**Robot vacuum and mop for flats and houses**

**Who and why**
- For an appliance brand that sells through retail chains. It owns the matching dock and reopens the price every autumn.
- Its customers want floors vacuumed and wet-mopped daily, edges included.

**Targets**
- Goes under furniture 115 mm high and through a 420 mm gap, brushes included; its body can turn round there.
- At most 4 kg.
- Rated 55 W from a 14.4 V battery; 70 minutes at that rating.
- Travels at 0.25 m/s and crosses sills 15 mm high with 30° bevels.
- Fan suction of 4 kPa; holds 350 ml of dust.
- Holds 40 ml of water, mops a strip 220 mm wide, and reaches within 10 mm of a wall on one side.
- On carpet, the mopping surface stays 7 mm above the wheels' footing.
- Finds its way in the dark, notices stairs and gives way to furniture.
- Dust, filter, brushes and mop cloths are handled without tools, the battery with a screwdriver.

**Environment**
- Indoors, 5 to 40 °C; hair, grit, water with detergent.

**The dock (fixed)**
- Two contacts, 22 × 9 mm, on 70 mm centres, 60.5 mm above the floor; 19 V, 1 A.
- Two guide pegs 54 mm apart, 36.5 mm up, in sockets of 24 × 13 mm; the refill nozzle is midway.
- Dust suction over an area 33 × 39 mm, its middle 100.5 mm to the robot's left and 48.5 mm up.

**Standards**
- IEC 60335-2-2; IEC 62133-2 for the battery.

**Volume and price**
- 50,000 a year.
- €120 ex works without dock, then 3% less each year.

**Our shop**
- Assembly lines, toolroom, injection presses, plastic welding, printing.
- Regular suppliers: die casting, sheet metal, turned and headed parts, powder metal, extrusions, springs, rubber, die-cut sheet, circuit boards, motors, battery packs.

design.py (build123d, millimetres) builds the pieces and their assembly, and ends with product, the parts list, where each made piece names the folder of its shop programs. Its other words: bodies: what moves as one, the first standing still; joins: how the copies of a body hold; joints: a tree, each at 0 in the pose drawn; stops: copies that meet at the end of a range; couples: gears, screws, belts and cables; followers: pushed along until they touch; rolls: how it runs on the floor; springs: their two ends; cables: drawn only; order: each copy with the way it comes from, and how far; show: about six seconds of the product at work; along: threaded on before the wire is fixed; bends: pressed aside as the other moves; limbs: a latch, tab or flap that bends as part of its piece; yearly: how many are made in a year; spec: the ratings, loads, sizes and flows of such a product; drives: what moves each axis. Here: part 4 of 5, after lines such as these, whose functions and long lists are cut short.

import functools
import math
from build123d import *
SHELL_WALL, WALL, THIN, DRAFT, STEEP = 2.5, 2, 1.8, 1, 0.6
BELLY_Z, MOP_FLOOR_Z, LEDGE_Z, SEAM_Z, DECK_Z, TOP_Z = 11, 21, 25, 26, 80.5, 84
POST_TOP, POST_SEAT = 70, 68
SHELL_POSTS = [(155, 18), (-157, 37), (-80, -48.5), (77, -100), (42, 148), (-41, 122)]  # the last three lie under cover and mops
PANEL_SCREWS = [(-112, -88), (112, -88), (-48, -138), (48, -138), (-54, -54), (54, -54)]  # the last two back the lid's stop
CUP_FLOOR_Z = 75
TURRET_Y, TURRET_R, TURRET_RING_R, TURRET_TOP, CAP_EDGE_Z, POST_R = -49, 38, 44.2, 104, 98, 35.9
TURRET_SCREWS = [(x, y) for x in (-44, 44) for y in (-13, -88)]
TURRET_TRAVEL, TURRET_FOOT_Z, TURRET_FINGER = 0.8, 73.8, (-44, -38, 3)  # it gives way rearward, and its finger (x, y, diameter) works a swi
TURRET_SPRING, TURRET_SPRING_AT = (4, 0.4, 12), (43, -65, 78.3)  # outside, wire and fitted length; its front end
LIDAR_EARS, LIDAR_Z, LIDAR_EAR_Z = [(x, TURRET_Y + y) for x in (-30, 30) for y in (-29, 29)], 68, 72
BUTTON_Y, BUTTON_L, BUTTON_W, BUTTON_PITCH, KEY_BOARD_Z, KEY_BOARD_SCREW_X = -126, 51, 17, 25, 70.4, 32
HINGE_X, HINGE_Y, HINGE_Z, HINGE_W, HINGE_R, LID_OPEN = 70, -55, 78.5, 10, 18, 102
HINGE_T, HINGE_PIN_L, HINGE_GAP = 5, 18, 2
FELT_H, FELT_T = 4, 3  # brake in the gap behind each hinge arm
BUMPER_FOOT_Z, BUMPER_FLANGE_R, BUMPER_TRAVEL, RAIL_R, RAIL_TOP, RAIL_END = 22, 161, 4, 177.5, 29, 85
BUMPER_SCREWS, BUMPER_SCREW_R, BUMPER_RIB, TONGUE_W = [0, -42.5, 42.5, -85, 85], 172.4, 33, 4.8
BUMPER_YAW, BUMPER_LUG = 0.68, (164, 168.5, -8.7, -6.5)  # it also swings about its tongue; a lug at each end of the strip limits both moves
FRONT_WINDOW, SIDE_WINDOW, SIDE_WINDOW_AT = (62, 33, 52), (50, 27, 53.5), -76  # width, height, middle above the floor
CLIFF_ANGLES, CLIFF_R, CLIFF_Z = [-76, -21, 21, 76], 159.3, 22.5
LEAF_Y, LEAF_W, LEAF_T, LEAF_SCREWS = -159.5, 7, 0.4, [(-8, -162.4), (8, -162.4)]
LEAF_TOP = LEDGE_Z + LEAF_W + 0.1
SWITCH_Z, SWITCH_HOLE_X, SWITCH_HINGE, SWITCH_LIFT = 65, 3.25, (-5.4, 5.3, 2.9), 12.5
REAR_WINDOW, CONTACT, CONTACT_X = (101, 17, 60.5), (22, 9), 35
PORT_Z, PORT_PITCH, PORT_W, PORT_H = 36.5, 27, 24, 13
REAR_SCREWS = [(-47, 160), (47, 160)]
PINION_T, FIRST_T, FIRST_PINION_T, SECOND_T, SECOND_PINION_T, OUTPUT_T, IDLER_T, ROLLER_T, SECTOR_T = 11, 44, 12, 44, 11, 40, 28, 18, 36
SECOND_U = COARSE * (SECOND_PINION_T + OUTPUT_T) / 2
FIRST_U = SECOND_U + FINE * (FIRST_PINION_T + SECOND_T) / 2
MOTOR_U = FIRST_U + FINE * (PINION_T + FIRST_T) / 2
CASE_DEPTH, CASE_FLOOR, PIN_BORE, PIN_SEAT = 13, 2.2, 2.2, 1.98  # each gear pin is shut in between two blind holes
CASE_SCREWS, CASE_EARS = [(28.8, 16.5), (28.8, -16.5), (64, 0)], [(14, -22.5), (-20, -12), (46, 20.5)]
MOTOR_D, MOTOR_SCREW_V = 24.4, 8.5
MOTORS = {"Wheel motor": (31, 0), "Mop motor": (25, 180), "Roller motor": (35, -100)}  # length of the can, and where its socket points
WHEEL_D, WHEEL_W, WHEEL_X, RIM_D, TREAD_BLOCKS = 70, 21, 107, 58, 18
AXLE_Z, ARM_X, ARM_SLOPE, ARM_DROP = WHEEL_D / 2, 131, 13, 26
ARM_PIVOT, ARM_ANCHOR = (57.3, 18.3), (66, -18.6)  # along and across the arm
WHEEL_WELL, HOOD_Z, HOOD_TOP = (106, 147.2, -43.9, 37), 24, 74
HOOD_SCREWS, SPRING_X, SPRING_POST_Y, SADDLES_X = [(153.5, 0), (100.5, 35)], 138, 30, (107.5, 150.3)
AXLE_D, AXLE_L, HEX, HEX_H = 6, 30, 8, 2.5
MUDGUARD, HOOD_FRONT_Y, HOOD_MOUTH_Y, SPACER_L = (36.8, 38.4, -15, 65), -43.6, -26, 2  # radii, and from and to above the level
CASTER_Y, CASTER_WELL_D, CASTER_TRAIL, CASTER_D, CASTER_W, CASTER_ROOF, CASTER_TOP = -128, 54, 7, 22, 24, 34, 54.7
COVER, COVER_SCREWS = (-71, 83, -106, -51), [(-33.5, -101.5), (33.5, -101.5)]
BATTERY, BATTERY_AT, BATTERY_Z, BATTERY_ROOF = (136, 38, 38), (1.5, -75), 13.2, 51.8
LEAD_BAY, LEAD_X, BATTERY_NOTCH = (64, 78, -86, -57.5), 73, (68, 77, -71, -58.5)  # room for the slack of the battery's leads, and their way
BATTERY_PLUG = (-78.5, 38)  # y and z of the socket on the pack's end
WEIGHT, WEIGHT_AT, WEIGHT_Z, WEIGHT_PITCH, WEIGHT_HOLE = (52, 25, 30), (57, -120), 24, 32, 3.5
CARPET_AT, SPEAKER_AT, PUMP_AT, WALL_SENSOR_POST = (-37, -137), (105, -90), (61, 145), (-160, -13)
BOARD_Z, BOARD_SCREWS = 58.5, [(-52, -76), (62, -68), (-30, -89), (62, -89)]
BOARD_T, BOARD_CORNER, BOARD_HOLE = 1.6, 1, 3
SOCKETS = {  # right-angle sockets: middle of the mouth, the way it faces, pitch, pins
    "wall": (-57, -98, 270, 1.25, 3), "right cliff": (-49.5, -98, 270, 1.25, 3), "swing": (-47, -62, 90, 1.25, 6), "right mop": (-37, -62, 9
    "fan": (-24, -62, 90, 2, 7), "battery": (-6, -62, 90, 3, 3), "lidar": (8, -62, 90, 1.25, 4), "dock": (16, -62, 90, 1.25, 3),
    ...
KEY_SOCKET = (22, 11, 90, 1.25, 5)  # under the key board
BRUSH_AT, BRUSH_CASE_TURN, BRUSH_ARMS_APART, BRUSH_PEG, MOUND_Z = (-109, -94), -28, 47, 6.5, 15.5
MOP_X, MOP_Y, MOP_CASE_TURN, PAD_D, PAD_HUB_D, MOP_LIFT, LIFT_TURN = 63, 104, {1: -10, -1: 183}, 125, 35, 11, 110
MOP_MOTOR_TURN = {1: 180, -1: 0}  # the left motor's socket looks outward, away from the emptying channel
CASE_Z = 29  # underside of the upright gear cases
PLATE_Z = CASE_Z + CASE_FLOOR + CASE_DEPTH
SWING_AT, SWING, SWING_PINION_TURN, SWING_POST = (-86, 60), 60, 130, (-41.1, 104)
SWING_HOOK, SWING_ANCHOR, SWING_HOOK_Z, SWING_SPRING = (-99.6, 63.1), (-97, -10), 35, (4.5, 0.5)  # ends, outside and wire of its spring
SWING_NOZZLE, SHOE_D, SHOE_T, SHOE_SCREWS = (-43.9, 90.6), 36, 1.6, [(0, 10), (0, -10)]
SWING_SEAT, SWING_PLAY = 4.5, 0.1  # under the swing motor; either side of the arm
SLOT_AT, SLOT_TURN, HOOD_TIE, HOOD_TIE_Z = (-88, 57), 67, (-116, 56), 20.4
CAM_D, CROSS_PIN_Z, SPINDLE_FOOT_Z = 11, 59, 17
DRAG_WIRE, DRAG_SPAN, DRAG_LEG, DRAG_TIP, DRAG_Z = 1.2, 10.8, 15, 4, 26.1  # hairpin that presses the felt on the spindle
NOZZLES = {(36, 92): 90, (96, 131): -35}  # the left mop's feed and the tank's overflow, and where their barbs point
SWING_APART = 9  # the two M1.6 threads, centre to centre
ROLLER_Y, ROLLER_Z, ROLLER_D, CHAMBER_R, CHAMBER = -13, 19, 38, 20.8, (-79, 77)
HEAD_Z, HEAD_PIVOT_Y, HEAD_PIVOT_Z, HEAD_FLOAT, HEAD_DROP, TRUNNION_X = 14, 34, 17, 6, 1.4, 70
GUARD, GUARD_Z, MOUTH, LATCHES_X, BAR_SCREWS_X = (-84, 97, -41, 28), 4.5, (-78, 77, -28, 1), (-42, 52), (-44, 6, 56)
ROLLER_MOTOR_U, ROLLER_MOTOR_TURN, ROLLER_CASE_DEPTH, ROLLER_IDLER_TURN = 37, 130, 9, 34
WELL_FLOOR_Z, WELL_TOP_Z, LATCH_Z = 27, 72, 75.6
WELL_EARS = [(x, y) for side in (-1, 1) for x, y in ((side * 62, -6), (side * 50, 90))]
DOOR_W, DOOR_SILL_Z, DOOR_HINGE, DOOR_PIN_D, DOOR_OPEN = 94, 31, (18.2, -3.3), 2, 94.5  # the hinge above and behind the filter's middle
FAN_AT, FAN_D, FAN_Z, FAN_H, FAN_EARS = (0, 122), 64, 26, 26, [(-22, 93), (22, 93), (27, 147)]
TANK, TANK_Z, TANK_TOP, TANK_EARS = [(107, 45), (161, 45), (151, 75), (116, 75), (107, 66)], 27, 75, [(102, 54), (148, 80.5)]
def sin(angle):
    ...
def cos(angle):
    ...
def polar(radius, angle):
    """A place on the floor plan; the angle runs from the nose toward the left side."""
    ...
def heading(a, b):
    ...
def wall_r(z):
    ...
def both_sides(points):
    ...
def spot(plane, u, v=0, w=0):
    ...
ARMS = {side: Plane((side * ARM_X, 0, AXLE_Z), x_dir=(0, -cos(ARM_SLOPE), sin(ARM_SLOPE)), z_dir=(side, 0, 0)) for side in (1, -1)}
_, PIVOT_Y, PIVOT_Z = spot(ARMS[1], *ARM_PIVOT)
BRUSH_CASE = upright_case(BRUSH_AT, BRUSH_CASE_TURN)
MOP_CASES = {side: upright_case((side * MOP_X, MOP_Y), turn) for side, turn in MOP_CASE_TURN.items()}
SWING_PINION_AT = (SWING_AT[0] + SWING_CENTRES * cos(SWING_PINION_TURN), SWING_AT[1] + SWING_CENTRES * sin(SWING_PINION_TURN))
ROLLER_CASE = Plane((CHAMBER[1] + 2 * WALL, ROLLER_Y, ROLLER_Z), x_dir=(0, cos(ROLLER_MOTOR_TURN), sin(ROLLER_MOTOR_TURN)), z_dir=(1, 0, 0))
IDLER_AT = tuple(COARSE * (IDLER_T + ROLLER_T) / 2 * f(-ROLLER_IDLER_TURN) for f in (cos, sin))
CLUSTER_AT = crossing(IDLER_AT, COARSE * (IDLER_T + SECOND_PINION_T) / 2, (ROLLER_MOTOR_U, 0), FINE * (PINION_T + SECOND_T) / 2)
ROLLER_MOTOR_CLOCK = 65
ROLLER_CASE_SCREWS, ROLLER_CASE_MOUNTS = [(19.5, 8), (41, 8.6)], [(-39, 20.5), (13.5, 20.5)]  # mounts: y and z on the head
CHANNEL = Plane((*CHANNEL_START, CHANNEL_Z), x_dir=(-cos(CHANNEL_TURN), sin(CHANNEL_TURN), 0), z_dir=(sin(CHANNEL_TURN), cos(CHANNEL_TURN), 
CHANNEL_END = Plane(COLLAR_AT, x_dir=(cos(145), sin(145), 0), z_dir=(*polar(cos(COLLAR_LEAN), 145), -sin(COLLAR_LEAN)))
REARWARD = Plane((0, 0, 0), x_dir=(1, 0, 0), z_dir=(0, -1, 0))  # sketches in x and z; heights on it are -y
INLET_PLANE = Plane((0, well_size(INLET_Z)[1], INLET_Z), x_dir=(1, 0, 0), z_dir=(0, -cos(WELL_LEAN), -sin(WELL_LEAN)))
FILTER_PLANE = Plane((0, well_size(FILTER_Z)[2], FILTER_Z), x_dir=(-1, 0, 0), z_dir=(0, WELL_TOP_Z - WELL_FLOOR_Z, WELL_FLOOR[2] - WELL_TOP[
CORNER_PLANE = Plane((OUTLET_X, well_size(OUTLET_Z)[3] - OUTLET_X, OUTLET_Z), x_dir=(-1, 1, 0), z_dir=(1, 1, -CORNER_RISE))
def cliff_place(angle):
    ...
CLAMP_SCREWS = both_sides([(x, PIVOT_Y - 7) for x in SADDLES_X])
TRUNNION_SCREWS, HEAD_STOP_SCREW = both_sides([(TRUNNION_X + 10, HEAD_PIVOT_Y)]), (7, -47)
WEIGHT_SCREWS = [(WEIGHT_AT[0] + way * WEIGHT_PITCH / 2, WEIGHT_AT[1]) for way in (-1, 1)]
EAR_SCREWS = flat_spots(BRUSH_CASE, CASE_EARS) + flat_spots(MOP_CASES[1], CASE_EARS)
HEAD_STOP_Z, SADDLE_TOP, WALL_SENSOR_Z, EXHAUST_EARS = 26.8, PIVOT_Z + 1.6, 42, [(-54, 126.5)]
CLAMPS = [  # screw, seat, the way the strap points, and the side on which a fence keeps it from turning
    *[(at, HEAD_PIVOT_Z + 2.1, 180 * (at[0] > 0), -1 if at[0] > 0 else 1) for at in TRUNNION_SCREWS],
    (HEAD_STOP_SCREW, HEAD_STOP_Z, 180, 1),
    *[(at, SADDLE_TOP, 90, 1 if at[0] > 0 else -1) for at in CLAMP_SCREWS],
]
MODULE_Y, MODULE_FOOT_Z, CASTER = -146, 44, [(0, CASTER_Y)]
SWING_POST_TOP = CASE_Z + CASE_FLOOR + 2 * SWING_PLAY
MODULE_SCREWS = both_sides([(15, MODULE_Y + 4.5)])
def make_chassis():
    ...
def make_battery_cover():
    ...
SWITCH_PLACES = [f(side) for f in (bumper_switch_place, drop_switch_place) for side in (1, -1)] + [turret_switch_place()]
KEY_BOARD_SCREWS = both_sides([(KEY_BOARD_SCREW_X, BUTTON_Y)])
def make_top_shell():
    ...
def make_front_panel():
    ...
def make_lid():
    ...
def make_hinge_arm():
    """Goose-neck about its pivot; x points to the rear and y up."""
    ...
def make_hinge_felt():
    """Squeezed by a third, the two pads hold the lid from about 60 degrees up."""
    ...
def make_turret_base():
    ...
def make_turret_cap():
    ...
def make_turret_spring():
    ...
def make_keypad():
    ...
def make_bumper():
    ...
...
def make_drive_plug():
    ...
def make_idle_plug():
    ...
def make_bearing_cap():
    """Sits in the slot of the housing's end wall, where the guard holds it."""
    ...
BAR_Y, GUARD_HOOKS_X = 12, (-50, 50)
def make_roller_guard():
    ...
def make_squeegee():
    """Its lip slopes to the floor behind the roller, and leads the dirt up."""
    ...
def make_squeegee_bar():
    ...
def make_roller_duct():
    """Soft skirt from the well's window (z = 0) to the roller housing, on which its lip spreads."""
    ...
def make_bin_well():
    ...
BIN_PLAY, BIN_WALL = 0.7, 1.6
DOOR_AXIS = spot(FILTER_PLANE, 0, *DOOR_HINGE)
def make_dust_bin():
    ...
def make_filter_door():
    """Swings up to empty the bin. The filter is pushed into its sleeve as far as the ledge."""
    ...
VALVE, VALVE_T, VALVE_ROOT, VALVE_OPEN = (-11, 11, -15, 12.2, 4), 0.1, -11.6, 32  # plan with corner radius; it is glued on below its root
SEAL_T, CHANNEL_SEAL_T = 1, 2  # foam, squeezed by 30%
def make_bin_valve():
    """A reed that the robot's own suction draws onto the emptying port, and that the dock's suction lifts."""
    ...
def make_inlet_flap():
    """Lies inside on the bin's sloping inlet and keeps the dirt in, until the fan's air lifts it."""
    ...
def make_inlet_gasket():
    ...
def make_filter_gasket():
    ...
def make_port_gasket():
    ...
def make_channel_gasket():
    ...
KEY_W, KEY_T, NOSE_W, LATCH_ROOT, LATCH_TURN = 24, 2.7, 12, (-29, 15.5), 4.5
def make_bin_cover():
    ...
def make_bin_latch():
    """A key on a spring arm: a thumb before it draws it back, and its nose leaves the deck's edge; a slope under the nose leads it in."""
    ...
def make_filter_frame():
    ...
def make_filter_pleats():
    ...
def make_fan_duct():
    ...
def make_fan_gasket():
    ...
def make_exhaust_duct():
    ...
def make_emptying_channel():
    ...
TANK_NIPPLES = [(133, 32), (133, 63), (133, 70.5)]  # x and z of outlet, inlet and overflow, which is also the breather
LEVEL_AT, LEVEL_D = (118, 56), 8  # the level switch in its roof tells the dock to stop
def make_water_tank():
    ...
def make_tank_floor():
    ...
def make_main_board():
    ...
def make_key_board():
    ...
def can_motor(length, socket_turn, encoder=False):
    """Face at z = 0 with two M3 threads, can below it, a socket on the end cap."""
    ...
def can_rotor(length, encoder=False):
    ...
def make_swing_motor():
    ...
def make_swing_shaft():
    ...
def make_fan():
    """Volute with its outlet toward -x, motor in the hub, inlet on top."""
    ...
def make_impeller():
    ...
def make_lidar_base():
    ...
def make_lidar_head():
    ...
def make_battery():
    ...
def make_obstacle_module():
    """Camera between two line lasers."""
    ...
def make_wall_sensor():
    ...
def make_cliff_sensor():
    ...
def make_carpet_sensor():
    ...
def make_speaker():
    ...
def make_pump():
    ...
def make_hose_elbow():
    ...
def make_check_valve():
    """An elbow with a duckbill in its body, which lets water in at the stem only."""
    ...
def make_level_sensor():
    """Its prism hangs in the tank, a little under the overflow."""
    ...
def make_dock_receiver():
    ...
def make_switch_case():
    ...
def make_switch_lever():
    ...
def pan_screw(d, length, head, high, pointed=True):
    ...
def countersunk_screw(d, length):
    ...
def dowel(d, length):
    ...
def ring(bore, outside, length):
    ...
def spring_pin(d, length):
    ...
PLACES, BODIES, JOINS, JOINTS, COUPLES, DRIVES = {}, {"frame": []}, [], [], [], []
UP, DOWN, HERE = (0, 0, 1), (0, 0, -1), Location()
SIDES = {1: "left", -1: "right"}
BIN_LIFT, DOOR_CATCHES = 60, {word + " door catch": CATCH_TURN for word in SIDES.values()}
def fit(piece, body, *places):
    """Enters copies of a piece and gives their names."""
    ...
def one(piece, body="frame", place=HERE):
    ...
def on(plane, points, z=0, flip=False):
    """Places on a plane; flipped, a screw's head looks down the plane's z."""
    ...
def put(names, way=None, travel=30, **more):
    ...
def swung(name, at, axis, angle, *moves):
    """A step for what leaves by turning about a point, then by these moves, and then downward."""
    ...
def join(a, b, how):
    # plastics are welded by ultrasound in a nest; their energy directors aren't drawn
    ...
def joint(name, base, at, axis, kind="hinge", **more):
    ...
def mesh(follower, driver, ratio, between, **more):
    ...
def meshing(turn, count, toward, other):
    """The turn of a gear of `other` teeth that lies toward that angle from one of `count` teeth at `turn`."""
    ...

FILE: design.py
def gear_train(name, base, frame, plate, case, motor, output, output_steps, ratings, case_steps=(), motor_turn=0):
    """Motor, three spur stages and case of a wheel, mop or side brush; gives the steps that build it."""
    out, back = tuple(frame.z_dir), tuple(-frame.z_dir)
    at = lambda u, z: frame.location * Pos(u, 0, z)
    can, rotor = one(motor, base, at(MOTOR_U, -WALL) * Rot(0, 0, motor_turn)), one(motor + " rotor", name + " rotor", at(MOTOR_U, -WALL))
    pinion = one("Motor pinion", name + " rotor", at(MOTOR_U, 0))
    first, second = one("First gear", name + " first gear", at(FIRST_U, 0.5)), one("Second gear", name + " second gear", at(SECOND_U, 4))
    pins = fit("Gear pin", base, at(FIRST_U, -1.2), at(SECOND_U, -0.3))
    fixings = fit("Motor screw", base, *on(frame, motor_screws(MOTOR_U)))
    closers = fit("Small screw", base, *on(frame, CASE_SCREWS, 6.5))
    join(pinion, rotor, "press")
    join(pins, plate, "press")
    for stage, u in (("", 0), (" second gear", SECOND_U), (" first gear", FIRST_U), (" rotor", MOTOR_U)):
        joint(name + stage, base, spot(frame, u), out)
    mesh(name + " second gear", name, -OUTPUT_T / SECOND_PINION_T, [second, output])
    mesh(name + " first gear", name + " second gear", -SECOND_T / FIRST_PINION_T, [first, second])
    mesh(name + " rotor", name + " first gear", -FIRST_T / PINION_T, [pinion, first])
    DRIVES.append({"joint": name, "by": [can, rotor], **ratings})
    motor_side = [put(plate), put([can, rotor], back), put(fixings, out), put(pinion, out), put(pins, out)]
    cup = [{"group": name + " case", "steps": [put(case), *case_steps]}, put(f"@{name} case", out, 45)] if case_steps else [put(case, out, 45)]
    return [{"group": name + " plate", "steps": motor_side}, put(f"@{name} plate"), put(first, out), put(second, out), *output_steps, *cup, put(closers, out)]


def spring_anchor(body, place, way):
    """A screw drawn tight on a spacer, round which a spring's hook lies; the place is the spacer's foot."""
    return [put(one("Spacer", body, place), way), put(one("Module screw", body, place * Pos(0, 0, SPACER_L)), way)]


def wheel_module(side):
    name, arm, frame = SIDES[side] + " wheel", SIDES[side] + " arm", ARMS[side]
    out, back = (side, 0, 0), (-side, 0, 0)
    plate, case = (one(f"{SIDES[side].title()} wheel {piece}", arm, frame.location) for piece in ("plate", "case"))
    gear, axle = one("Wheel gear", name, frame.location), one("Axle", name, frame.location * Pos(0, 0, 12.5 - HEX_H))
    hub = Plane((side * WHEEL_X, 0, AXLE_Z), x_dir=DOWN, z_dir=out).location
    wheel, tyre = one("Wheel", name, hub), one("Tyre", name, hub)
    bushes = fit("Bush", arm, frame.location * Pos(0, 0, -6), frame.location * Pos(0, 0, -12))
    pivot = one("Pivot pin", arm, Pos(side * 103, PIVOT_Y, PIVOT_Z) * Rot(0, side * 90, 0))
    anchor = spring_anchor(arm, frame.location * Pos(ARM_ANCHOR[0], side * ARM_ANCHOR[1], 5.5), out)
    join(bushes, plate, "press")
    join(pivot, case, "press")
    join(axle, wheel, "press")
    join(tyre, wheel, "press")
    joint(arm, "frame", (side * ARM_X, PIVOT_Y, PIVOT_Z), (-1, 0, 0), range=[0, ARM_DROP], lifted=True)
    inner = [put(bushes[0], out), put(bushes[1], back), put(gear, out), put(axle, out, 45)]
    steps = gear_train(name, arm, frame, plate, case, "Wheel motor", gear, inner, {"rated": 0.4, "peak": 1.1, "speed": 490})
    return name, steps + [{"group": name + " rim", "steps": [put(wheel), put(tyre, back)]}, put(f"@{name} rim", back), put(pivot, out, 60), *anchor]


def mop_module(side):
    name, frame = SIDES[side] + " mop", MOP_CASES[side]
    base, lift = "frame" if side > 0 else "mop swing", name + " lift"
    upright_at = Pos(side * MOP_X, MOP_Y) * Rot(0, 0, heading((0, 0), tuple(frame.x_dir)))
    plate, case = one("Motor plate", base, frame.location), one("Gear case" if side > 0 else "Swing case", base, frame.location)
    gear, cap = (one(f"{SIDES[side].title()} {piece}", name, upright_at) for piece in ("mop gear", "lift cap"))
    raised = upright_at * Rot(0, 0, side * LIFT_TURN)
    spindle = one("Mop spindle", lift, raised * Pos(0, 0, SPINDLE_FOOT_Z))
    cross = one("Cross pin", lift, raised * Pos(-5, 0, CROSS_PIN_Z) * Rot(0, 90, 0))
    felt, hairpin = one("Felt ring", base, upright_at * Pos(0, 0, 24.6)), one("Drag spring", base, upright_at * Pos(0, 0, DRAG_Z))
    carrier, cloth, magnet = one("Mop disc", lift, raised), one("Mop pad", name + " float", raised), one("Magnet", lift, raised * Pos(0, 0, SPINDLE_FOOT_Z - 3))
    join(cap, gear, "weld")
    join(cross, spindle, "press")
    join(felt, case, "press")
    join(hairpin, felt, "clamp")
    join(magnet, carrier, "glue")
    join(magnet, spindle, "magnet")
    join(cloth, carrier, "glue")
    if side < 0:
        joint("mop yield", "frame", (*SWING_AT, CASE_Z), UP, range=[-SWING, 0], after={base: SWING})  # a knock folds the mop in against its spring
        joint(base, "mop yield", (*SWING_AT, CASE_Z), UP, range=[0, SWING])  # homes against a post by its current, and is counted from there
    steps = gear_train(name, base, frame, plate, case, "Mop motor", gear, [put(gear, DOWN, 45)], {"rated": 0.2, "peak": 0.48, "speed": 1080}, [put(felt, UP), put(hairpin, DOWN)], MOP_MOTOR_TURN[side])
    joint(lift, name, (side * MOP_X, MOP_Y, CROSS_PIN_Z), (0, 0, side), "screw", pitch=LIFT_PITCH if side > 0 else -LIFT_PITCH, range=[-LIFT_TURN, 0], holds_by=[felt, spindle], after={name + " float": FLOAT})
    on_arm = raised * Pos(*polar(sum(FLOAT_R) / 2, FLOAT_TURN / 2), sum(FLOAT_Z) / 2)
    joint(name + " float", lift, tuple(on_arm.position), UP, "slide", range=[0, FLOAT], flexes=carrier)
    steps += [put(spindle, DOWN, 60), put(cross, tuple(Plane(raised).x_dir), 15), put(cap, UP)]
    return name, steps, {"group": name + " disc", "steps": [put(carrier), put(magnet, UP), put(cloth, DOWN)]}


def swing_drive():
    frame = MOP_CASES[-1]
    turn = meshing(SWING_PINION_TURN, SECTOR_T, SWING_PINION_TURN, SECOND_PINION_T)
    shaft_frame = Plane((*SWING_PINION_AT, CASE_Z + SWING_SEAT), x_dir=(cos(turn), sin(turn), 0), z_dir=DOWN).location
    motor = one("Swing motor", "mop swing", frame.location * Pos(*SWING_MOTOR_LOCAL, CASE_DEPTH + CASE_FLOOR - SWING_SEAT))
    fixings = fit("Swing screw", "mop swing", *on(frame, SWING_SCREWS, SWING_SCREW_Z))
    shaft, pinion = one("Swing motor shaft", "swing pinion", shaft_frame * Rot(0, 0, -90)), one("Swing pinion", "swing pinion", shaft_frame * Pos(0, 0, SWING_SEAT + 0.2))
    join(pinion, shaft, "glue")  # retaining compound, so that no press loads the gearbox; the flat bears the torque
    joint("swing pinion", "mop swing", (*SWING_PINION_AT, CASE_Z), UP)
    mesh("swing pinion", "mop swing", SECTOR_T / SECOND_PINION_T, [pinion, "Swing sector-1"], planet=True)
    DRIVES.append({"joint": "mop swing", "by": [motor, shaft], "rated": 0.34, "peak": 0.55, "speed": 50})
    return [put([motor, shaft], UP, 40), put(fixings, DOWN), put(pinion, DOWN), *spring_anchor("mop swing", Pos(*SWING_HOOK, SWING_HOOK_Z), UP)]

def brush_module():
    name, frame = "side brush", BRUSH_CASE
    at = Pos(*BRUSH_AT)
    plate, case, gear = one("Motor plate", "frame", frame.location), one("Gear case", "frame", frame.location), one("Brush gear", name, at)
    clip, screw = one("Brush clip", name, at * Pos(0, 0, 9.5 - CLIP_T / 2) * Rot(90, 0, 0)), fit("Small screw", name, at * Pos(0, 0, 9.5 - CLIP_T) * Rot(180, 0, 0))
    hub, tufts = one("Side brush", name, at), fit("Bristle tuft", name, at, at * Rot(0, 0, BRUSH_ARMS_APART))
    join(hub, clip, "snap")
    join(tufts, hub, "glue")
    steps = gear_train(name, "frame", frame, plate, case, "Mop motor", gear, [put(gear, DOWN, 45)], {"rated": 0.04, "peak": 0.2, "speed": 1200})
    return steps + [put(clip, DOWN), put(screw, DOWN)], {"group": "brush", "steps": [put(hub), put(tufts, UP)]}


def roller_head():
    head, frame, out, back = "roller float", ROLLER_CASE, (1, 0, 0), (-1, 0, 0)
    at = lambda p, z, turn=0: frame.location * Pos(*p, z) * Rot(0, 0, turn)
    along = lambda x: Plane((x, ROLLER_Y, ROLLER_Z), x_dir=frame.x_dir, z_dir=out).location
    motor_at = (ROLLER_MOTOR_U, 0)
    idler_turn = meshing(0, ROLLER_T, -ROLLER_IDLER_TURN, IDLER_T)
    cluster_turn = meshing(idler_turn, IDLER_T, heading(IDLER_AT, CLUSTER_AT), SECOND_PINION_T) - 180 - 180 / SECOND_PINION_T
    pinion_turn = meshing(cluster_turn, SECOND_T, heading(CLUSTER_AT, motor_at), PINION_T)
    housing, plate, case = one("Roller housing", head), one("Roller plate", head, frame.location), one("Roller case", head, frame.location)
    can, rotor = one("Roller motor", head, at(motor_at, -WALL, ROLLER_MOTOR_CLOCK)), one("Roller motor rotor", "roller rotor", at(motor_at, -WALL))
    pinion, second = one("Motor pinion", "roller rotor", at(motor_at, -0.1, pinion_turn)), one("Second gear", "roller second gear", at(CLUSTER_AT, 0.3, cluster_turn))
    idler, gear = one("Idler gear", "roller idler", at(IDLER_AT, 0, idler_turn)), one("Roller gear", "roller", frame.location)
    pins = fit("Roller gear pin", head, at(CLUSTER_AT, -1.2), at(IDLER_AT, -1.2))
    fixings = fit("Motor screw", head, *on(frame, motor_screws(ROLLER_MOTOR_U, ROLLER_MOTOR_CLOCK)))
    closers, mounts = fit("Small screw", head, *on(frame, ROLLER_CASE_SCREWS, 5.7)), fit("Small screw", head, *on(frame, ROLLER_MOUNTS_LOCAL))
    middle = sum(TUBE) / 2
    tube, sleeve = one("Roller tube", "roller", along(TUBE[0])), one("Roller sleeve", "roller", along(middle))
    rows = fit("Bristle row", "roller", *[along(middle) * Rot(0, 0, 15 + (k + 0.5) * 360 / VANES) for k in range(VANES)])
    drive, idle = one("Drive plug", "roller", along(TUBE[1])), one("Idle plug", "roller", along(TUBE[0]) * Rot(180, 0, 0))
    stub = one("Roller pin", "roller", along(TUBE[0] - 8))
    cap_frame = Plane((CHAMBER[0] + 0.2, ROLLER_Y, ROLLER_Z), x_dir=(0, -1, 0), z_dir=back).location
    cap, bush = one("Bearing cap", head, cap_frame), one("Small bush", head, cap_frame * Pos(0, 0, -1.6))
    guard, blade, bar = one("Roller guard", head), one("Squeegee", head), one("Squeegee bar", head)
    bar_screws = fit("Flush screw", head, *on(Plane.XY, [(x, BAR_Y) for x in BAR_SCREWS_X], GUARD_Z - 2.7, True))
    for a, b, how in ((pinion, rotor, "press"), (pins, plate, "press"), ([drive, idle], tube, "press"), (stub, idle, "press"), (sleeve, tube, "press"), (rows, sleeve, "glue"), (bush, cap, "press"), (guard, housing, "snap")):
        join(a, b, how)
    joint(head, "frame", (0, HEAD_PIVOT_Y, HEAD_PIVOT_Z), back, range=[-HEAD_DROP, HEAD_FLOAT], holds_by="load", lifted=True)  # rides on the floor by its own weight
    for name, p in (("roller", (0, 0)), ("roller idler", IDLER_AT), ("roller second gear", CLUSTER_AT), ("roller rotor", motor_at)):
        joint(name, head, spot(frame, *p), out)
    mesh("roller idler", "roller", -ROLLER_T / IDLER_T, [idler, gear])
    mesh("roller second gear", "roller idler", -IDLER_T / SECOND_PINION_T, [second, idler])
    mesh("roller rotor", "roller second gear", -SECOND_T / PINION_T, [pinion, second])
    DRIVES.append({"joint": "roller", "by": [can, rotor], "rated": 0.06, "peak": 0.13, "speed": 7200})
    row_ways = [tuple(Plane(place * Rot(0, 0, VANE_TWIST / 2)).x_dir) for place in PLACES["Bristle row"]]
    gearbox = [put(plate), put([can, rotor], back), put(fixings, out), put(pinion, out), put(pins, out), put(second, out), put(gear, out), put(idler, out), put(case, out), put(closers, out)]
    brush = [put(tube), put(sleeve, out, 160), *[put(row, way) for row, way in zip(rows, row_ways)], put(drive, out), put(idle, back), put(stub, back), {"group": "bearing", "steps": [put(cap), put(bush, out)]}, put("@bearing", back)]
    steps = [put(housing), {"group": "roller drive", "steps": gearbox}, put("@roller drive", out, 60), put(mounts, out)]
    by_owner = [
        {"group": "roller", "steps": brush},
        swung("@roller", (TUBE[1] + 6, ROLLER_Y, ROLLER_Z), (0, -1, 0), ROLLER_TILT, (-7.5 * cos(ROLLER_TILT), 0, -7.5 * sin(ROLLER_TILT))),
        {"group": "guard", "steps": [put(guard), put(blade, DOWN), put(bar, DOWN), put(bar_screws, DOWN)]},
        swung("@guard", (0, ROLLER_Y - 25, HEAD_PIVOT_Z + 0.1), back, 9, (0, -0.95, 0)),
    ]
    return steps, by_owner


SWITCHES = {}


def switch(k, name, flipped=False, screwed=1):
    """A microswitch on a pin and a screw; its lever follows what it watches."""
    place = SWITCH_PLACES[k] * (Pos(0, 0, 5.8) * Rot(0, 180, 0) if flipped else HERE)
    case = one("Microswitch", "frame", place)
    lever = one("Microswitch lever", name, place * Pos(*SWITCH_HINGE) * Rot(0, 0, SWITCH_LIFT))
    SWITCHES[name] = case, lever
    screw = fit("Switch screw", "frame", *on(Plane(SWITCH_PLACES[k]), [(screwed * SWITCH_HOLE_X, 0)], 0, True))
    joint(name, "frame", spot(Plane(place), *SWITCH_HINGE), UP if flipped else DOWN, range=[0, 10.5], holds_by="load")
    return put([case, lever], DOWN, 15), put(screw, DOWN)


def top_cover():
    screws = lambda points, z: put(fit("Module screw", "frame", *on(Plane.XY, points, z, True)), DOWN)
    shell, lid = one("Top shell"), one("Lid", "lid")
    arms = fit("Hinge arm", "lid", *[Plane.YZ.offset(side * HINGE_X).location * Pos(HINGE_Y, HINGE_Z) for side in SIDES])
    pins = fit("Hinge pin", "lid", *[Plane.YZ.offset(side * HINGE_X - HINGE_PIN_L / 2).location * Pos(HINGE_Y, HINGE_Z) for side in SIDES])
    felts = fit("Hinge felt", "frame", *on(REARWARD, both_sides([(HINGE_X, DECK_Z - FELT_H / 2)]), -HINGE_Y - HINGE_R - HINGE_GAP))
    base, cap = one("Turret base", "turret"), one("Turret cap", "turret")
    coils = fit("Turret spring", "frame", *[Pos(side * TURRET_SPRING_AT[0], *TURRET_SPRING_AT[1:]) * Rot(-90, 0, 0) for side in SIDES])
    washers, keepers = (fit(piece, "turret", *on(Plane.XY, TURRET_SCREWS, TURRET_FOOT_Z - 0.8, flip)) for piece, flip in (("Washer", False), ("Small screw", True)))
    seal = one("Filter gasket", "frame", FILTER_PLANE.offset(-SEAL_T).location)
    lidar, head = one("Lidar", "frame", Pos(0, TURRET_Y)), one("Lidar head", "lidar", Pos(0, TURRET_Y))
    well, duct, channel, fan_duct = one("Bin well"), one("Roller duct", "frame", INLET_PLANE.location), one("Emptying channel", "frame", CHANNEL.location), one("Fan duct")
    for a, b, how in ((arms, lid, "weld"), (felts, shell, "glue"), (pins[0], arms[0], "press"), (pins[1], arms[1], "press"), (cap, base, "weld"), ([duct, seal], well, "glue"), ([channel, fan_duct], well, "weld")):
        join(a, b, how)
    joint("lid", "frame", (0, HINGE_Y, HINGE_Z), (1, 0, 0), range=[0, LID_OPEN], holds_by=[felts[0], arms[0]])
    joint("lidar", "frame", (0, TURRET_Y, TOP_Z), UP)
    joint("turret", "frame", (0, TURRET_Y, DECK_Z), (0, 1, 0), "slide", range=[0, TURRET_TRAVEL])
    DRIVES.append({"joint": "lidar", "by": [lidar, head], "rated": 0.005, "peak": 0.015, "speed": 1980})
    return [
        put(shell), put(felts, UP), put(coils, UP),
        {"group": "turret", "steps": [put(base), put(cap, UP)]}, put("@turret", UP), put(washers, DOWN), put(keepers, DOWN),
        {"group": "lid", "steps": [put(lid), put(arms, DOWN), put(pins, (1, 0, 0), 20)]}, put("@lid", UP, 50),
        put(one("Keypad"), UP), put(one("Front panel"), UP, 40), screws(PANEL_SCREWS, CUP_FLOOR_Z - WALL),
        put([lidar, head], DOWN, 45), screws(LIDAR_EARS, LIDAR_EAR_Z - WALL),
        put(one("Key board", "frame", Pos(0, BUTTON_Y, KEY_BOARD_Z)), DOWN), screws(KEY_BOARD_SCREWS, KEY_BOARD_Z),
        *switch(0, "left bumper switch"), *switch(1, "right bumper switch"), *switch(4, "turret switch"),
        {"group": "well", "steps": [put(well), put(duct, tuple(INLET_PLANE.z_dir)), put(channel, tuple(CHANNEL.z_dir)), put(fan_duct, (0, 1, 0)), put(seal, path=[[0, -5, 0], [0, 0, 50]]), {"group": "bin", "steps": dust_bin()}, put("@bin", UP, 60)]},
        put("@well", DOWN, 60), screws(WELL_EARS, WELL_TOP_Z - WALL),
    ]


def rear_face():
    panel, pane, flap, receiver = one("Rear panel"), one("Rear window"), one("Emptying flap"), one("Dock receiver")
    r = wall_r(REAR_WINDOW[2] - CONTACT[1] / 2) + CONTACT_T / 2
    turns = [180 - side * math.degrees(math.asin(CONTACT_X / r)) for side in SIDES]
    contacts = fit("Charging contact", "frame", *[Plane((*polar(r, a), REAR_WINDOW[2]), x_dir=UP, z_dir=(cos(a), sin(a), 0)).location for a in turns])
    join([pane, flap], panel, "glue")  # the flap only below its root
    valve, gasket = one("Check valve", "frame", REARWARD.location * Pos(0, PORT_Z, -160)), one("Channel gasket", "frame", CHANNEL_END.offset(-CHANNEL_SEAL_T).location)
    join([valve, gasket], panel, "glue")
    join(receiver, pane, "glue")
    join(contacts, pane, "snap")
    snapped = [put(contact, (*polar(1, turn), 0)) for contact, turn in zip(contacts, turns)]
    return [put(panel), put([pane, flap], (0, 1, 0)), *snapped, put([receiver, valve, gasket], (0, -1, 0))]


def dust_bin():
    box, cover, latch = one("Dust bin", "bin"), one("Bin cover", "bin"), one("Bin latch", "bin")
    walls = {"Inlet gasket": INLET_PLANE, "Port gasket": CORNER_PLANE, "Bin valve": CORNER_PLANE}
    stuck = {one(piece, "bin", wall.offset(-BIN_PLAY).location): tuple(wall.z_dir) for piece, wall in walls.items()}
    stuck[one("Inlet flap", "bin", INLET_PLANE.offset(-BIN_PLAY - BIN_WALL - VALVE_T).location)] = UP
    door = one("Filter door", "filter door", FILTER_PLANE.location)
    cassette = [one(piece, "filter door", FILTER_PLANE.offset(-BIN_PLAY).location) for piece in ("Filter frame", "Filter pleats")]
    for a, b, how in ((cover, box, "weld"), (latch, cover, "weld"), (list(stuck), box, "glue"), (cassette[0], door, "press")):
        join(a, b, how)
    released = {"lid": LID_OPEN, "bin latch": LATCH_TURN}
    joint("bin", "frame", (0, 50, WELL_TOP_Z), UP, "slide", range=[0, BIN_LIFT], comes_out=True, holds_by="hand", after=released)
    joint("filter door", "bin", DOOR_AXIS, (1, 0, 0), range=[0, DOOR_OPEN], holds_by=[door, box], after={**released, "bin": BIN_LIFT, **DOOR_CATCHES})
    return [put(box), *[put(name, way) for name, way in stuck.items()], put(door, UP, 50), put(cover, UP), put(latch, UP), put(cassette, tuple(FILTER_PLANE.z_dir))]


def whole_robot():
    screws = lambda points, z, piece="Module screw": put(fit(piece, "frame", *on(Plane.XY, points, z)), UP)
    group = lambda name, steps, way=UP, travel=70: [{"group": name, "steps": steps}, put("@" + name, way, travel)]
    chassis = one("Chassis")
    order = [put(chassis)]

    # floor sensors, caster and the small units
    cliffs = fit("Cliff sensor", "frame", *[cliff_place(a).location * Pos(0, 0, CLIFF_Z) for a in CLIFF_ANGLES])
    carpet, speaker = one("Carpet sensor", "frame", Pos(*CARPET_AT, 21)), one("Speaker", "frame", Pos(*SPEAKER_AT, 22.5))
    pump, sleeve = (one(piece, "frame", Pos(*PUMP_AT, MOP_FLOOR_Z + WALL + 0.2)) for piece in ("Water pump", "Pump sleeve"))
    nozzles = fit("Hose elbow", "frame", *[Pos(*p, SEAM_Z) * Rot(0, 0, turn) for p, turn in NOZZLES.items()])
    bushes = fit("Bush", "frame", Pos(0, CASTER_Y, CASTER_TOP - 6), Pos(0, CASTER_Y, CASTER_ROOF))
    join([sleeve, *bushes], chassis, "press")
    join(pump, sleeve, "press")
    join([*cliffs, carpet, speaker, *nozzles], chassis, "glue")
    fork, stem = one("Caster fork", "caster", Pos(0, CASTER_Y)), one("Axle", "caster", Pos(0, CASTER_Y, CASTER_TOP + 0.1))
    roller_at = Pos(0, CASTER_Y + CASTER_TRAIL, CASTER_D / 2) * Rot(0, 90, 0)
    roller, pin = one("Caster roller", "caster roller", roller_at), one("Caster pin", "caster", roller_at * Pos(0, 0, -18))
    join([stem, pin], fork, "press")
    joint("caster", "frame", (0, CASTER_Y, CASTER_ROOF), UP)
    joint("caster roller", "caster", roller_at.position, (1, 0, 0))
    order += [put([*cliffs, carpet, speaker, sleeve, *nozzles, bushes[0]], UP, 45), put(pump, UP), put(bushes[1], DOWN, 40), put(stem, UP, 45)]
    order += group("caster", [put(fork), put(roller, DOWN), put(pin, (1, 0, 0), 45)], DOWN, 45)
    order += [put(one("Counterweight", "frame", Pos(*WEIGHT_AT, WEIGHT_Z)), UP, 60), screws(WEIGHT_SCREWS, WEIGHT_Z + WEIGHT[2], "Weight screw")]
    order += [put(one("Bumper spring"), UP), put(fit("Washer", "frame", *on(Plane.XY, LEAF_SCREWS, LEAF_TOP)), UP), screws(LEAF_SCREWS, LEAF_TOP + 0.8)]

    # roller head and wheels
    head, by_owner = roller_head()
    clamps = fit("Pivot clamp", "frame", *[Pos(*at, seat) * Rot(0, 0, turn) for at, seat, turn, _ in CLAMPS])
    order += [*group("roller head", head), put(clamps[:3], UP), screws(TRUNNION_SCREWS, HEAD_PIVOT_Z + 2.1 + WALL), screws([HEAD_STOP_SCREW], HEAD_STOP_Z + WALL)]
    for side in SIDES:
        order += group(*wheel_module(side), UP, 90)
    order += [put(clamps[3:], path=[[0, -10, 0], [0, 0, 60]]), screws(CLAMP_SCREWS, SADDLE_TOP + WALL)]
    for side, word in SIDES.items():
        anchor = spring_anchor("frame", Pos(side * SPRING_X, SPRING_POST_Y, 65.5) * Rot(180, 0, 0), DOWN)
        sensor = switch(2 + (side < 0), word + " drop switch", flipped=side > 0, screwed=side)
        spring = one("Wheel spring", "frame", Pos(side * SPRING_FROM[0], *SPRING_FROM[1:]) * Rot(-90, 0, 0))
        order += group(word + " hood", [put(one(word.title() + " wheel hood")), *anchor, *sensor, put(spring, DOWN, 50)])
    order += [screws(both_sides(HOOD_SCREWS), HOOD_Z + WALL), put(fit("Short flush screw", "frame", *on(Plane.XY, [HOOD_TIE], HOOD_TIE_Z + 0.1, True)), DOWN)]

    # side brush and mop drives
    drive, brush = brush_module()
    left, right = mop_module(1), mop_module(-1)
    sector_gear = one("Swing sector", "mop yield", Pos(*SWING_AT))
    washer, shoe = one("Pivot washer", "frame", Pos(*SWING_AT, SWING_POST_TOP)), one("Swing shoe", "mop swing", Pos(-MOP_X, MOP_Y) * Rot(0, 0, MOP_CASE_TURN[-1]))
    shoe_screws = fit("Short flush screw", "mop swing", *on(Plane(PLACES["Swing shoe"][0]), SHOE_SCREWS, SHOE_Z + 0.1, True))
    spring = one("Swing spring", "frame", Plane(SWING_SPRING_FROM, z_dir=SWING_SPRING_TO - SWING_SPRING_FROM).location)
    order += [*group("side brush drive", drive), *group(*left[:2]), screws(EAR_SCREWS, CASE_Z + CASE_FLOOR), put(sector_gear, UP)]
    order += [*group(right[0], right[1] + swing_drive()), put(washer, UP), screws([SWING_AT], SWING_POST_TOP + 0.8)]
    order += [put(shoe, DOWN), put(shoe_screws, DOWN), *spring_anchor("frame", Pos(*SWING_ANCHOR, SWING_HOOK_Z), UP), put(spring, UP, 50)]

    # fan, tank, rear face, sensors and main board
    fan, impeller = one("Fan", "frame", Pos(*FAN_AT, FAN_Z)), one("Fan impeller", "fan", Pos(*FAN_AT, FAN_Z))
    gasket, tank, tank_floor = one("Fan gasket", "frame", Pos(*FAN_AT, FAN_Z + FAN_H)), one("Water tank"), one("Tank floor")
    join(gasket, fan, "glue")
    level = one("Level sensor", "frame", Pos(*LEVEL_AT, TANK_TOP))
    join(level, tank, "press")
    join(tank_floor, tank, "weld")
    joint("fan", "frame", (*FAN_AT, FAN_Z), UP)
    DRIVES.append({"joint": "fan", "by": [fan, impeller], "rated": 0.007, "peak": 0.02, "speed": 204000})
    order += [put([fan, impeller], UP, 60), put(gasket, UP), put(one("Exhaust duct"), UP, 60), *group("tank", [put(tank), put(tank_floor, DOWN), put(level, UP)]), *group("rear face", rear_face(), (0, 1, 0), 40)]
    order += [screws(FAN_EARS + EXHAUST_EARS + TANK_EARS, 32), screws(REAR_SCREWS, 32.1)]
    order += [put([one("Obstacle module", "frame", Pos(0, MODULE_Y, FRONT_WINDOW[2])), one("Wall sensor")], UP, 45), screws(MODULE_SCREWS, MODULE_FOOT_Z + WALL), screws([WALL_SENSOR_POST], WALL_SENSOR_Z + WALL)]
    order += [put(one("Main board", "frame", Pos(0, 0, BOARD_Z)), UP), screws(BOARD_SCREWS, BOARD_Z + BOARD_T, "Small screw")]

    # shell and bumper
    order += [*group("top cover", top_cover(), UP, 90), put(fit("Shell screw", "frame", *on(Plane.XY, SHELL_POSTS, POST_SEAT, True)), DOWN, 70)]
    bumper, lens, sole = one("Bumper", "bumper"), one("Front lens", "bumper"), one("Bumper strip", "bumper")
    join(lens, bumper, "glue")
    joint("bumper", "frame", (0, -167, 50), (0, 1, 0), "turn-slide", about=list(UP), range={"slide": [0, BUMPER_TRAVEL], "turn": [-BUMPER_YAW, BUMPER_YAW]}, after={"bumper.slide": BUMPER_TRAVEL / 2})
    order += [*group("bumper", [put(bumper), put(lens, (0, -1, 0))], UP, 90), put(sole, DOWN)]
    order += [put(fit("Flush screw", "bumper", *on(Plane.XY, [polar(BUMPER_SCREW_R, a) for a in BUMPER_SCREWS], BUMPER_FOOT_Z - 2.4, True)), DOWN)]

    # what the owner can change
    order += [put(one("Battery", "frame", Pos(*BATTERY_AT, BATTERY_Z)), DOWN, 50), swung(one("Battery cover"), (0, COVER[3], BELLY_Z), (1, 0, 0), 35)]
    order += [put(fit("Cover screw", "frame", *on(Plane.XY, COVER_SCREWS, BELLY_Z + 0.1, True)), DOWN), *by_owner]
    for piece in (brush, left[2], right[2]):
        order += [piece, put("@" + piece["group"], DOWN)]
    return order


ORDER = whole_robot()


def placed(name, piece):
    return [place * piece for place in PLACES[name]]


if __name__ == "__main__":
    assembly = Compound(children=[
        *placed("Chassis", make_chassis()),  # Chassis
        *placed("Battery cover", make_battery_cover()),  # Battery cover
        *placed("Top shell", make_top_shell()),  # Top shell
        *placed("Front panel", make_front_panel()),  # Front panel
        *placed("Lid", make_lid()),  # Lid
        *placed("Hinge arm", make_hinge_arm()),  # Hinge arm
        *placed("Hinge felt", make_hinge_felt()),  # Hinge felt
        *placed("Turret base", make_turret_base()),  # Turret base
        *placed("Turret cap", make_turret_cap()),  # Turret cap
        *placed("Turret spring", make_turret_spring()),  # Turret spring
        *placed("Keypad", make_keypad()),  # Keypad
        *placed("Bumper", make_bumper()),  # Bumper
        *placed("Bumper strip", make_bumper_strip()),  # Bumper strip
        *placed("Front lens", make_front_lens()),  # Front lens
        *placed("Bumper spring", make_bumper_spring()),  # Bumper spring
        *placed("Rear panel", make_rear_panel()),  # Rear panel
        *placed("Rear window", make_rear_window()),  # Rear window
        *placed("Emptying flap", make_emptying_flap()),  # Emptying flap
        *placed("Charging contact", make_charging_contact()),  # Charging contact
        *placed("Counterweight", make_counterweight()),  # Counterweight
        *placed("Pivot clamp", make_pivot_clamp()),  # Pivot clamp
        *placed("Motor pinion", make_motor_pinion()),  # Motor pinion
        *placed("First gear", make_first_gear()),  # First gear
        *placed("Second gear", make_second_gear()),  # Second gear
        *placed("Wheel gear", make_wheel_gear()),  # Wheel gear
        *placed("Left mop gear", make_left_mop_gear()),  # Left mop gear
        *placed("Right mop gear", make_right_mop_gear()),  # Right mop gear
        *placed("Left lift cap", make_left_lift_cap()),  # Left lift cap
        *placed("Right lift cap", make_right_lift_cap()),  # Right lift cap
        *placed("Brush gear", make_brush_gear()),  # Brush gear
        *placed("Brush clip", make_brush_clip()),  # Brush clip
        *placed("Motor plate", make_motor_plate()),  # Motor plate
        *placed("Gear case", make_gear_case()),  # Gear case
        *placed("Swing case", make_swing_case()),  # Swing case
        *placed("Swing sector", make_swing_sector()),  # Swing sector
        *placed("Swing pinion", make_swing_pinion()),  # Swing pinion
        *placed("Swing shoe", make_swing_shoe()),  # Swing shoe
        *placed("Swing spring", make_swing_spring()),  # Swing spring
        *placed("Drag spring", make_drag_spring()),  # Drag spring
        *placed("Left wheel plate", make_left_wheel_plate()),  # Left wheel plate
        *placed("Right wheel plate", make_right_wheel_plate()),  # Right wheel plate
        *placed("Left wheel case", make_left_wheel_case()),  # Left wheel case
        *placed("Right wheel case", make_right_wheel_case()),  # Right wheel case
        *placed("Wheel", make_wheel()),  # Wheel
        *placed("Tyre", make_tyre()),  # Tyre
        *placed("Axle", make_axle()),  # Axle
        *placed("Left wheel hood", make_left_wheel_hood()),  # Left wheel hood
        *placed("Right wheel hood", make_right_wheel_hood()),  # Right wheel hood
        *placed("Wheel spring", make_wheel_spring()),  # Wheel spring
        *placed("Caster fork", make_caster_fork()),  # Caster fork
        *placed("Caster roller", make_caster_roller()),  # Caster roller
        *placed("Side brush", make_side_brush()),  # Side brush
        *placed("Mop disc", make_mop_disc()),  # Mop disc
        *placed("Mop spindle", make_mop_spindle()),  # Mop spindle
        *placed("Roller housing", make_roller_housing()),  # Roller housing
        *placed("Roller plate", make_roller_plate()),  # Roller plate
        *placed("Roller case", make_roller_case()),  # Roller case
        *placed("Idler gear", make_idler_gear()),  # Idler gear
        *placed("Roller gear", make_roller_gear()),  # Roller gear
        *placed("Roller tube", make_roller_tube()),  # Roller tube
        *placed("Roller sleeve", make_roller_sleeve()),  # Roller sleeve
        *placed("Drive plug", make_drive_plug()),  # Drive plug
        *placed("Idle plug", make_idle_plug()),  # Idle plug
        *placed("Bearing cap", make_bearing_cap()),  # Bearing cap
        *placed("Roller guard", make_roller_guard()),  # Roller guard
        *placed("Squeegee", make_squeegee()),  # Squeegee
        *placed("Squeegee bar", make_squeegee_bar()),  # Squeegee bar
        *placed("Roller duct", make_roller_duct()),  # Roller duct
        *placed("Bin well", make_bin_well()),  # Bin well
        *placed("Dust bin", make_dust_bin()),  # Dust bin
        *placed("Filter door", make_filter_door()),  # Filter door
        *placed("Bin valve", make_bin_valve()),  # Bin valve

        *placed("Inlet flap", make_inlet_flap()),  # Inlet flap
        *placed("Inlet gasket", make_inlet_gasket()),  # Inlet gasket
        *placed("Filter gasket", make_filter_gasket()),  # Filter gasket
        *placed("Port gasket", make_port_gasket()),  # Port gasket
        *placed("Channel gasket", make_channel_gasket()),  # Channel gasket
        *placed("Bin cover", make_bin_cover()),  # Bin cover
        *placed("Bin latch", make_bin_latch()),  # Bin latch
        *placed("Fan duct", make_fan_duct()),  # Fan duct
        *placed("Fan gasket", make_fan_gasket()),  # Fan gasket
        *placed("Exhaust duct", make_exhaust_duct()),  # Exhaust duct
        *placed("Emptying channel", make_emptying_channel()),  # Emptying channel
        *placed("Water tank", make_water_tank()),  # Water tank
        *placed("Tank floor", make_tank_floor()),  # Tank floor
        *placed("Main board", make_main_board()),  # Main board
        *placed("Key board", make_key_board()),  # Key board
        *placed("Wheel motor", can_motor(*MOTORS["Wheel motor"], encoder=True)),  # Wheel motor
        *placed("Wheel motor rotor", can_rotor(MOTORS["Wheel motor"][0], encoder=True)),  # Wheel motor rotor
        *placed("Mop motor", can_motor(*MOTORS["Mop motor"])),  # Mop motor
        *placed("Mop motor rotor", can_rotor(MOTORS["Mop motor"][0])),  # Mop motor rotor
        *placed("Roller motor", can_motor(*MOTORS["Roller motor"])),  # Roller motor
        *placed("Roller motor rotor", can_rotor(MOTORS["Roller motor"][0])),  # Roller motor rotor
        *placed("Swing motor", make_swing_motor()),  # Swing motor
        *placed("Swing motor shaft", make_swing_shaft()),  # Swing motor shaft
        *placed("Fan", make_fan()),  # Fan
        *placed("Fan impeller", make_impeller()),  # Fan impeller
        *placed("Lidar", make_lidar_base()),  # Lidar
        *placed("Lidar head", make_lidar_head()),  # Lidar head
        *placed("Battery", make_battery()),  # Battery
        *placed("Obstacle module", make_obstacle_module()),  # Obstacle module
        *placed("Wall sensor", make_wall_sensor()),  # Wall sensor
        *placed("Cliff sensor", make_cliff_sensor()),  # Cliff sensor
        *placed("Carpet sensor", make_carpet_sensor()),  # Carpet sensor
        *placed("Dock receiver", make_dock_receiver()),  # Dock receiver
        *placed("Speaker", make_speaker()),  # Speaker
        *placed("Water pump", make_pump()),  # Water pump
        *placed("Hose elbow", make_hose_elbow()),  # Hose elbow
        *placed("Check valve", make_check_valve()),  # Check valve
        *placed("Level sensor", make_level_sensor()),  # Level sensor
        *placed("Pump sleeve", ring(16.5, 20.5, 10)),  # Pump sleeve
        *placed("Microswitch", make_switch_case()),  # Microswitch
        *placed("Microswitch lever", make_switch_lever()),  # Microswitch lever
        *placed("Filter frame", make_filter_frame()),  # Filter frame
        *placed("Filter pleats", make_filter_pleats()),  # Filter pleats
        *placed("Mop pad", make_mop_pad()),  # Mop pad
        *placed("Bristle tuft", make_bristle_tuft()),  # Bristle tuft
        *placed("Bristle row", make_bristle_row()),  # Bristle row
        *placed("Bush", ring(6.02, 10, 6)),  # Bush
        *placed("Small bush", ring(3.04, 6, 4)),  # Small bush
        *placed("Felt ring", ring(5, 11.5, 3)),  # Felt ring
        *placed("Washer", ring(3.2, 9, 0.8)),  # Washer
        *placed("Pivot washer", ring(3.7, 11, 0.8)),  # Pivot washer
        *placed("Spacer", ring(2.7, 4, SPACER_L)),  # Spacer
        *placed("Magnet", ring(0, 6, 3)),  # Magnet
        *placed("Gear pin", dowel(2, 14)),  # Gear pin
        *placed("Roller gear pin", dowel(2, 12)),  # Roller gear pin
        *placed("Cross pin", spring_pin(2, 10)),  # Cross pin
        *placed("Hinge pin", dowel(2, 18)),  # Hinge pin
        *placed("Pivot pin", dowel(3, 50)),  # Pivot pin
        *placed("Caster pin", dowel(3, 36)),  # Caster pin
        *placed("Roller pin", dowel(3, 14)),  # Roller pin
        *placed("Switch screw", pan_screw(1.9, 10, 3.6, 1.6)),  # Switch screw
        *placed("Small screw", pan_screw(2.2, 6.5, 4.2, 1.8)),  # Small screw
        *placed("Module screw", pan_screw(2.6, 8, 4.9, 2.1)),  # Module screw
        *placed("Shell screw", pan_screw(2.9, 9.5, 5.5, 2.4)),  # Shell screw
        *placed("Weight screw", pan_screw(2.9, 38, 5.5, 2.4)),  # Weight screw
        *placed("Motor screw", pan_screw(3, 5, 5.6, 2.4, pointed=False)),  # Motor screw
        *placed("Swing screw", pan_screw(1.6, 4, 3.2, 1.3, pointed=False)),  # Swing screw
        *placed("Flush screw", countersunk_screw(2.2, 10)),  # Flush screw
        *placed("Short flush screw", countersunk_screw(2.2, 8)),  # Short flush screw
        *placed("Cover screw", countersunk_screw(2.8, 10)),  # Cover screw
    ])


def made(name, material, finish, **more):
    return {name: {"folder": name.lower().replace(" ", "_"), "material": material, "finish": finish, **more}}


def bought(name, material, finish, grams, **more):
    return {"bought": name, "material": material, "finish": finish, "grams": grams, **more}


BLACK, GLOSS, NATURAL, SMOKED = "#26272a plastic", "#17181a gloss plastic", "#f1efe6 plastic", "#4a4036 smoked clear plastic"
WHEEL_MOTOR, MOP_MOTOR = "brushed DC motor 370, 14.4 V 6 W, 5500 rpm, knurled shaft, with Hall encoder", "brushed DC motor 330, 14.4 V 5 W, 11000 rpm, knurled shaft"
ROLLER_MOTOR, SWING_MOTOR = "brushed DC motor 370 long, 14.4 V 12 W, 9500 rpm, knurled shaft", "micro metal gear motor N20, 12 V, 30 rpm, with Hall encoder"
FAN, LIDAR = "brushless suction fan motor 14.4 V 35 W, 34000 rpm, 5 kPa, with volute and driver", "triangulation lidar with spin motor, 5 V 2 W"
MICROSWITCH, HEPA = "lever snap switch 12.8 x 6.5 x 5.8, 30 V 0.1 A", "pleated filter cassette 86 x 32 x 9"
MOTOR_THREADS = [{"male": False, "d": 3, "pitch": 0.5, "from": [0, v, 0], "to": [0, v, -3.7]} for v in (MOTOR_SCREW_V, -MOTOR_SCREW_V)]
SWING_THREADS = [{"male": False, "d": 1.6, "pitch": 0.35, "from": [u, 0, 0], "to": [u, 0, -1.5]} for u in (-SWING_APART / 2, SWING_APART / 2)]

# Rails: battery 14.4 V, 5 A, through a 6.3 A fuse and the main switch, which the power key turns on and the controller holds;
# 5 V, 2 A, from the main board's step-down converter, fed by the pack or the dock; 3.3 V, 0.8 A, from its regulator.
# The dock gives 19 V, 1 A, to the two contacts ("charge"); the charger chip takes 0.85 A, up to 16.8 V, to the battery, whose lead carries its thermistor.
# On 14.4 V, each on an H-bridge that limits its current: wheels 1.5 A, roller 1.8 A, mops 1 A, side brush 0.4 A, mop swing 0.18 A (pulsed down to 12 V).
# The controller reads those currents, or the wheels' encoders, and stops a drive that jams. The fan has its own driver (2.4 A, speed and tacho lines).
# On 5 V: pump (low-side MOSFET), speaker amplifier and, behind a load switch, lidar and obstacle module.
# On 3.3 V: the Hall encoders of wheels and mop swing (in their motors' cables), cliff, wall, carpet, dock and level sensors, bumper, turret and
# drop switches, and the keys. On the power key or either drop switch the controller stops all drives.
CABLES = []


def end(copy, at, way):
    """A cable's end on a copy, from a place and a direction in the piece's own coordinates."""
    piece, number = copy.rsplit("-", 1)
    place = PLACES[piece][int(number) - 1]
    body = next(name for name, copies in BODIES.items() if copy in copies)
    point = (place * Pos(at)).position
    return body, point, (place * Pos(Vector(at) + Vector(way))).position - point


def motor_end(copy):
    length, turn = MOTORS[copy.rsplit("-", 1)[0]]
    return end(copy, (MOTOR_D / 2 * cos(turn), MOTOR_D / 2 * sin(turn), -length - 1.7), (cos(turn), sin(turn), 0))


def tank_end(k):
    x, z = TANK_NIPPLES[k]
    return end("Water tank-1", (x, 80, z), (0, 1, 0))


def socket_end(name, aside=0):
    x, y, facing, pitch, _ = SOCKETS[name]
    return end("Main board-1", (x + aside, y, BOARD_T + min(1.2 * pitch, 2.4)), (cos(facing), sin(facing), 0))


def run(d, finish, start, finish_at, *way):
    """A cable or hose between two ends; a point with a fourth entry moves with that body."""
    numbers = lambda vector: [round(v, 2) for v in vector]
    between = [[point[3] if point[3:] else "frame", list(point[:3])] for point in way]
    CABLES.append({"d": d, "finish": finish, "through": [[start[0], numbers(start[1]), numbers(start[2])], *between, [finish_at[0], numbers(finish_at[1]), numbers(-finish_at[2])]]})


def ribbon(d, finishes, start, finish_at, *way):
    """Leads side by side all along, one of each finish."""
    points = [start[1], *[Vector(point[:3]) for point in way], finish_at[1]]
    side, sides = start[2].cross(Vector(UP)), []
    for along in (start[2], *[after - before for before, after in zip(points, points[2:])], finish_at[2]):
        side = along.cross(side).cross(along).normalized()
        sides.append(side)
    for k, finish in enumerate(finishes):
        aside = d * ((len(finishes) - 1) / 2 - k)
        first, *middle, last = [point + side * aside for point, side in zip(points, sides)]
        run(d, finish, (start[0], first, start[2]), (finish_at[0], last, finish_at[2]), *[(*[round(v, 2) for v in at], *point[3:]) for at, point in zip(middle, way)])


def pair(d, start, finish_at, *way):
    ribbon(d, (RED, POWER), start, finish_at, *way)


def switch_leads(name, out, *way):
    """From the socket of that name to the terminals of its switch, which they leave along the switch's own direction out."""
    pair(0.8, socket_end(name), end(SWITCHES[name + " switch"][0], (0, -4.9, 2.9), out), *way)


def battery_lead(d, finish, pin):
    """Runs under the board's edge and hangs in a loop beside the pack, so that the pack comes out before it is unplugged."""
    x, lane = SOCKETS["battery"][0] + 3 * pin, -52.5 - 2.2 * pin
    down, up = -61.5 - 2 * pin, BATTERY_PLUG[0] + 3 * pin
    radius, middle = (down - up) / 2, (down + up) / 2
    loop = [(LEAD_X, round(middle + radius * cos(turn), 1), round(27 - radius * sin(turn), 1)) for turn in range(0, 181, 45)]
    socket = end("Battery-1", (LEAD_X - BATTERY_AT[0], up - BATTERY_AT[1], BATTERY_PLUG[1] - BATTERY_Z), DOWN)
    run(d, finish, socket_end("battery", 3 * pin), socket, (x + 4, lane, 61), (x + 14, lane - 1, 56.5), (25, down, 56), (50, down, 56), (67, down, 56), (LEAD_X, down, 50), (LEAD_X, down, 38), *loop)


POWER, SIGNAL, RED, HOSE = "black PVC", "grey PVC", "red PVC", "clear silicone"
battery_lead(1.8, RED, -1)
battery_lead(1.1, SIGNAL, 0)
battery_lead(1.8, POWER, 1)
# The leads to the top cover lie in loops, long enough to plug them in while the cover is held up over the chassis
ribbon(1, (RED, POWER, SIGNAL), socket_end("lidar"), end("Lidar-1", (8, 6.5, LIDAR_Z - 1.7), (0, -1, 0)),
    (11, -50, 61), (22, -38, 65), (27, -20, 60), (15, -9, 65), (-15, -9, 65), (-30, -17, 63), (-28, -32, 62), (-14, -43, 64), (-6, -51, 66), (2, -53, 66))
ribbon(1.4, (POWER, SIGNAL), socket_end("keys"), end("Key board-1", (*KEY_SOCKET[:2], -1.7), (0, 1, 0)),
    (43, -114, 66), (54, -119, 69), (64, -110, 72), (64, -85, 73), (60, -68, 73), (48, -65, 73), (37, -74, 70), (33, -90, 69), (24, -102, 69))
switch_leads("left bumper", (0, -1, 0), (65, -140, 63), (80, -138, 55), (106, -122, 55), (120, -106, 60), (112, -97, 66), (96, -104, 68), (84, -109, 68), (79, -115, 68))
switch_leads("right bumper", (0, -1, 0), (-45, -138, 61), (-72, -140, 56), (-104, -123, 55), (-122, -104, 60), (-114, -95, 66), (-98, -104, 68), (-85, -109, 68), (-77, -115, 68))
switch_leads("turret", (0, -1, 0), (-60, -48, 61), (-58, -30, 61), (-70, -24, 63), (-88, -28, 66), (-97, -17, 69), (-86, -7, 69), (-68, -13, 68), (-52, -17, 66), (-46, -18, 67))
run(2, SIGNAL, socket_end("obstacle"), end("Obstacle module-1", (-8, 0, 9), (0, 1, 0)))
run(2.8, POWER, socket_end("left wheel"), motor_end("Wheel motor-1"),
    (102, -76, 65), (108, -82, 65), (109, -89, 62), (104, -94, 56), (98, -92, 51), (94, -85, 49), (95, -75, 50, "left arm"))
run(2.8, POWER, socket_end("right wheel"), motor_end("Wheel motor-2"), (-74, -78, 62), (-84, -91, 54), (-97, -90, 50), (-102, -79, 51, "right arm"))
pair(1.3, socket_end("roller"), motor_end("Roller motor-1"), (53, -52, 65), (54, -48, 72), (52, -45, 74), (44, -39, 66, "roller float"))
pair(1.1, socket_end("side brush"), motor_end("Mop motor-1"), (-82, -97, 68))
# Fan duct and emptying channel come down with the top cover, so the hoses and the leads to the rear run round and under them;
# on the right the leads keep to the bin well, inside the arc of the swinging nozzle
run(3.5, HOSE, end("Water pump-1", (-3, -4, 39), UP), end("Hose elbow-1", (7, 0, 2.8), (1, 0, 0)), (53, 132, 75), (47, 121, 72), (40, 118, 43), (39, 111, 32))
run(3.5, HOSE, end("Water pump-1", (-3, 4, 39), UP), end("Swing case-1", (*NOZZLE_LOCAL, PLATE_Z - NOZZLE_TOP), DOWN),
    (53, 151, 73), (40, 156, 75), (23, 154, 64), (-5, 148, 63), (-27, 144, 70), (-46, 137, 73), (-64, 115, 73), (-46, 91, 52, "mop swing"))
run(3.5, HOSE, tank_end(0), end("Water pump-1", (5, 0, 39), UP),
    (134, 92, 32), (130, 106, 32), (113, 116, 33), (98, 122, 34), (80, 126, 44), (74, 120, 53), (71, 122, 72), (68, 139, 74))
run(3.5, HOSE, end("Check valve-1", (7, 0, 2.8), (1, 0, 0)), tank_end(1),
    (26, 157, 37), (46, 157, 38), (66, 155, 38), (86, 145, 38), (104, 132, 40), (120, 118, 45), (132, 99, 58))
run(3.5, HOSE, tank_end(2), end("Hose elbow-2", (7, 0, 2.8), (1, 0, 0)), (136, 93, 65), (134, 100, 49), (121, 116, 35), (110, 123, 30))
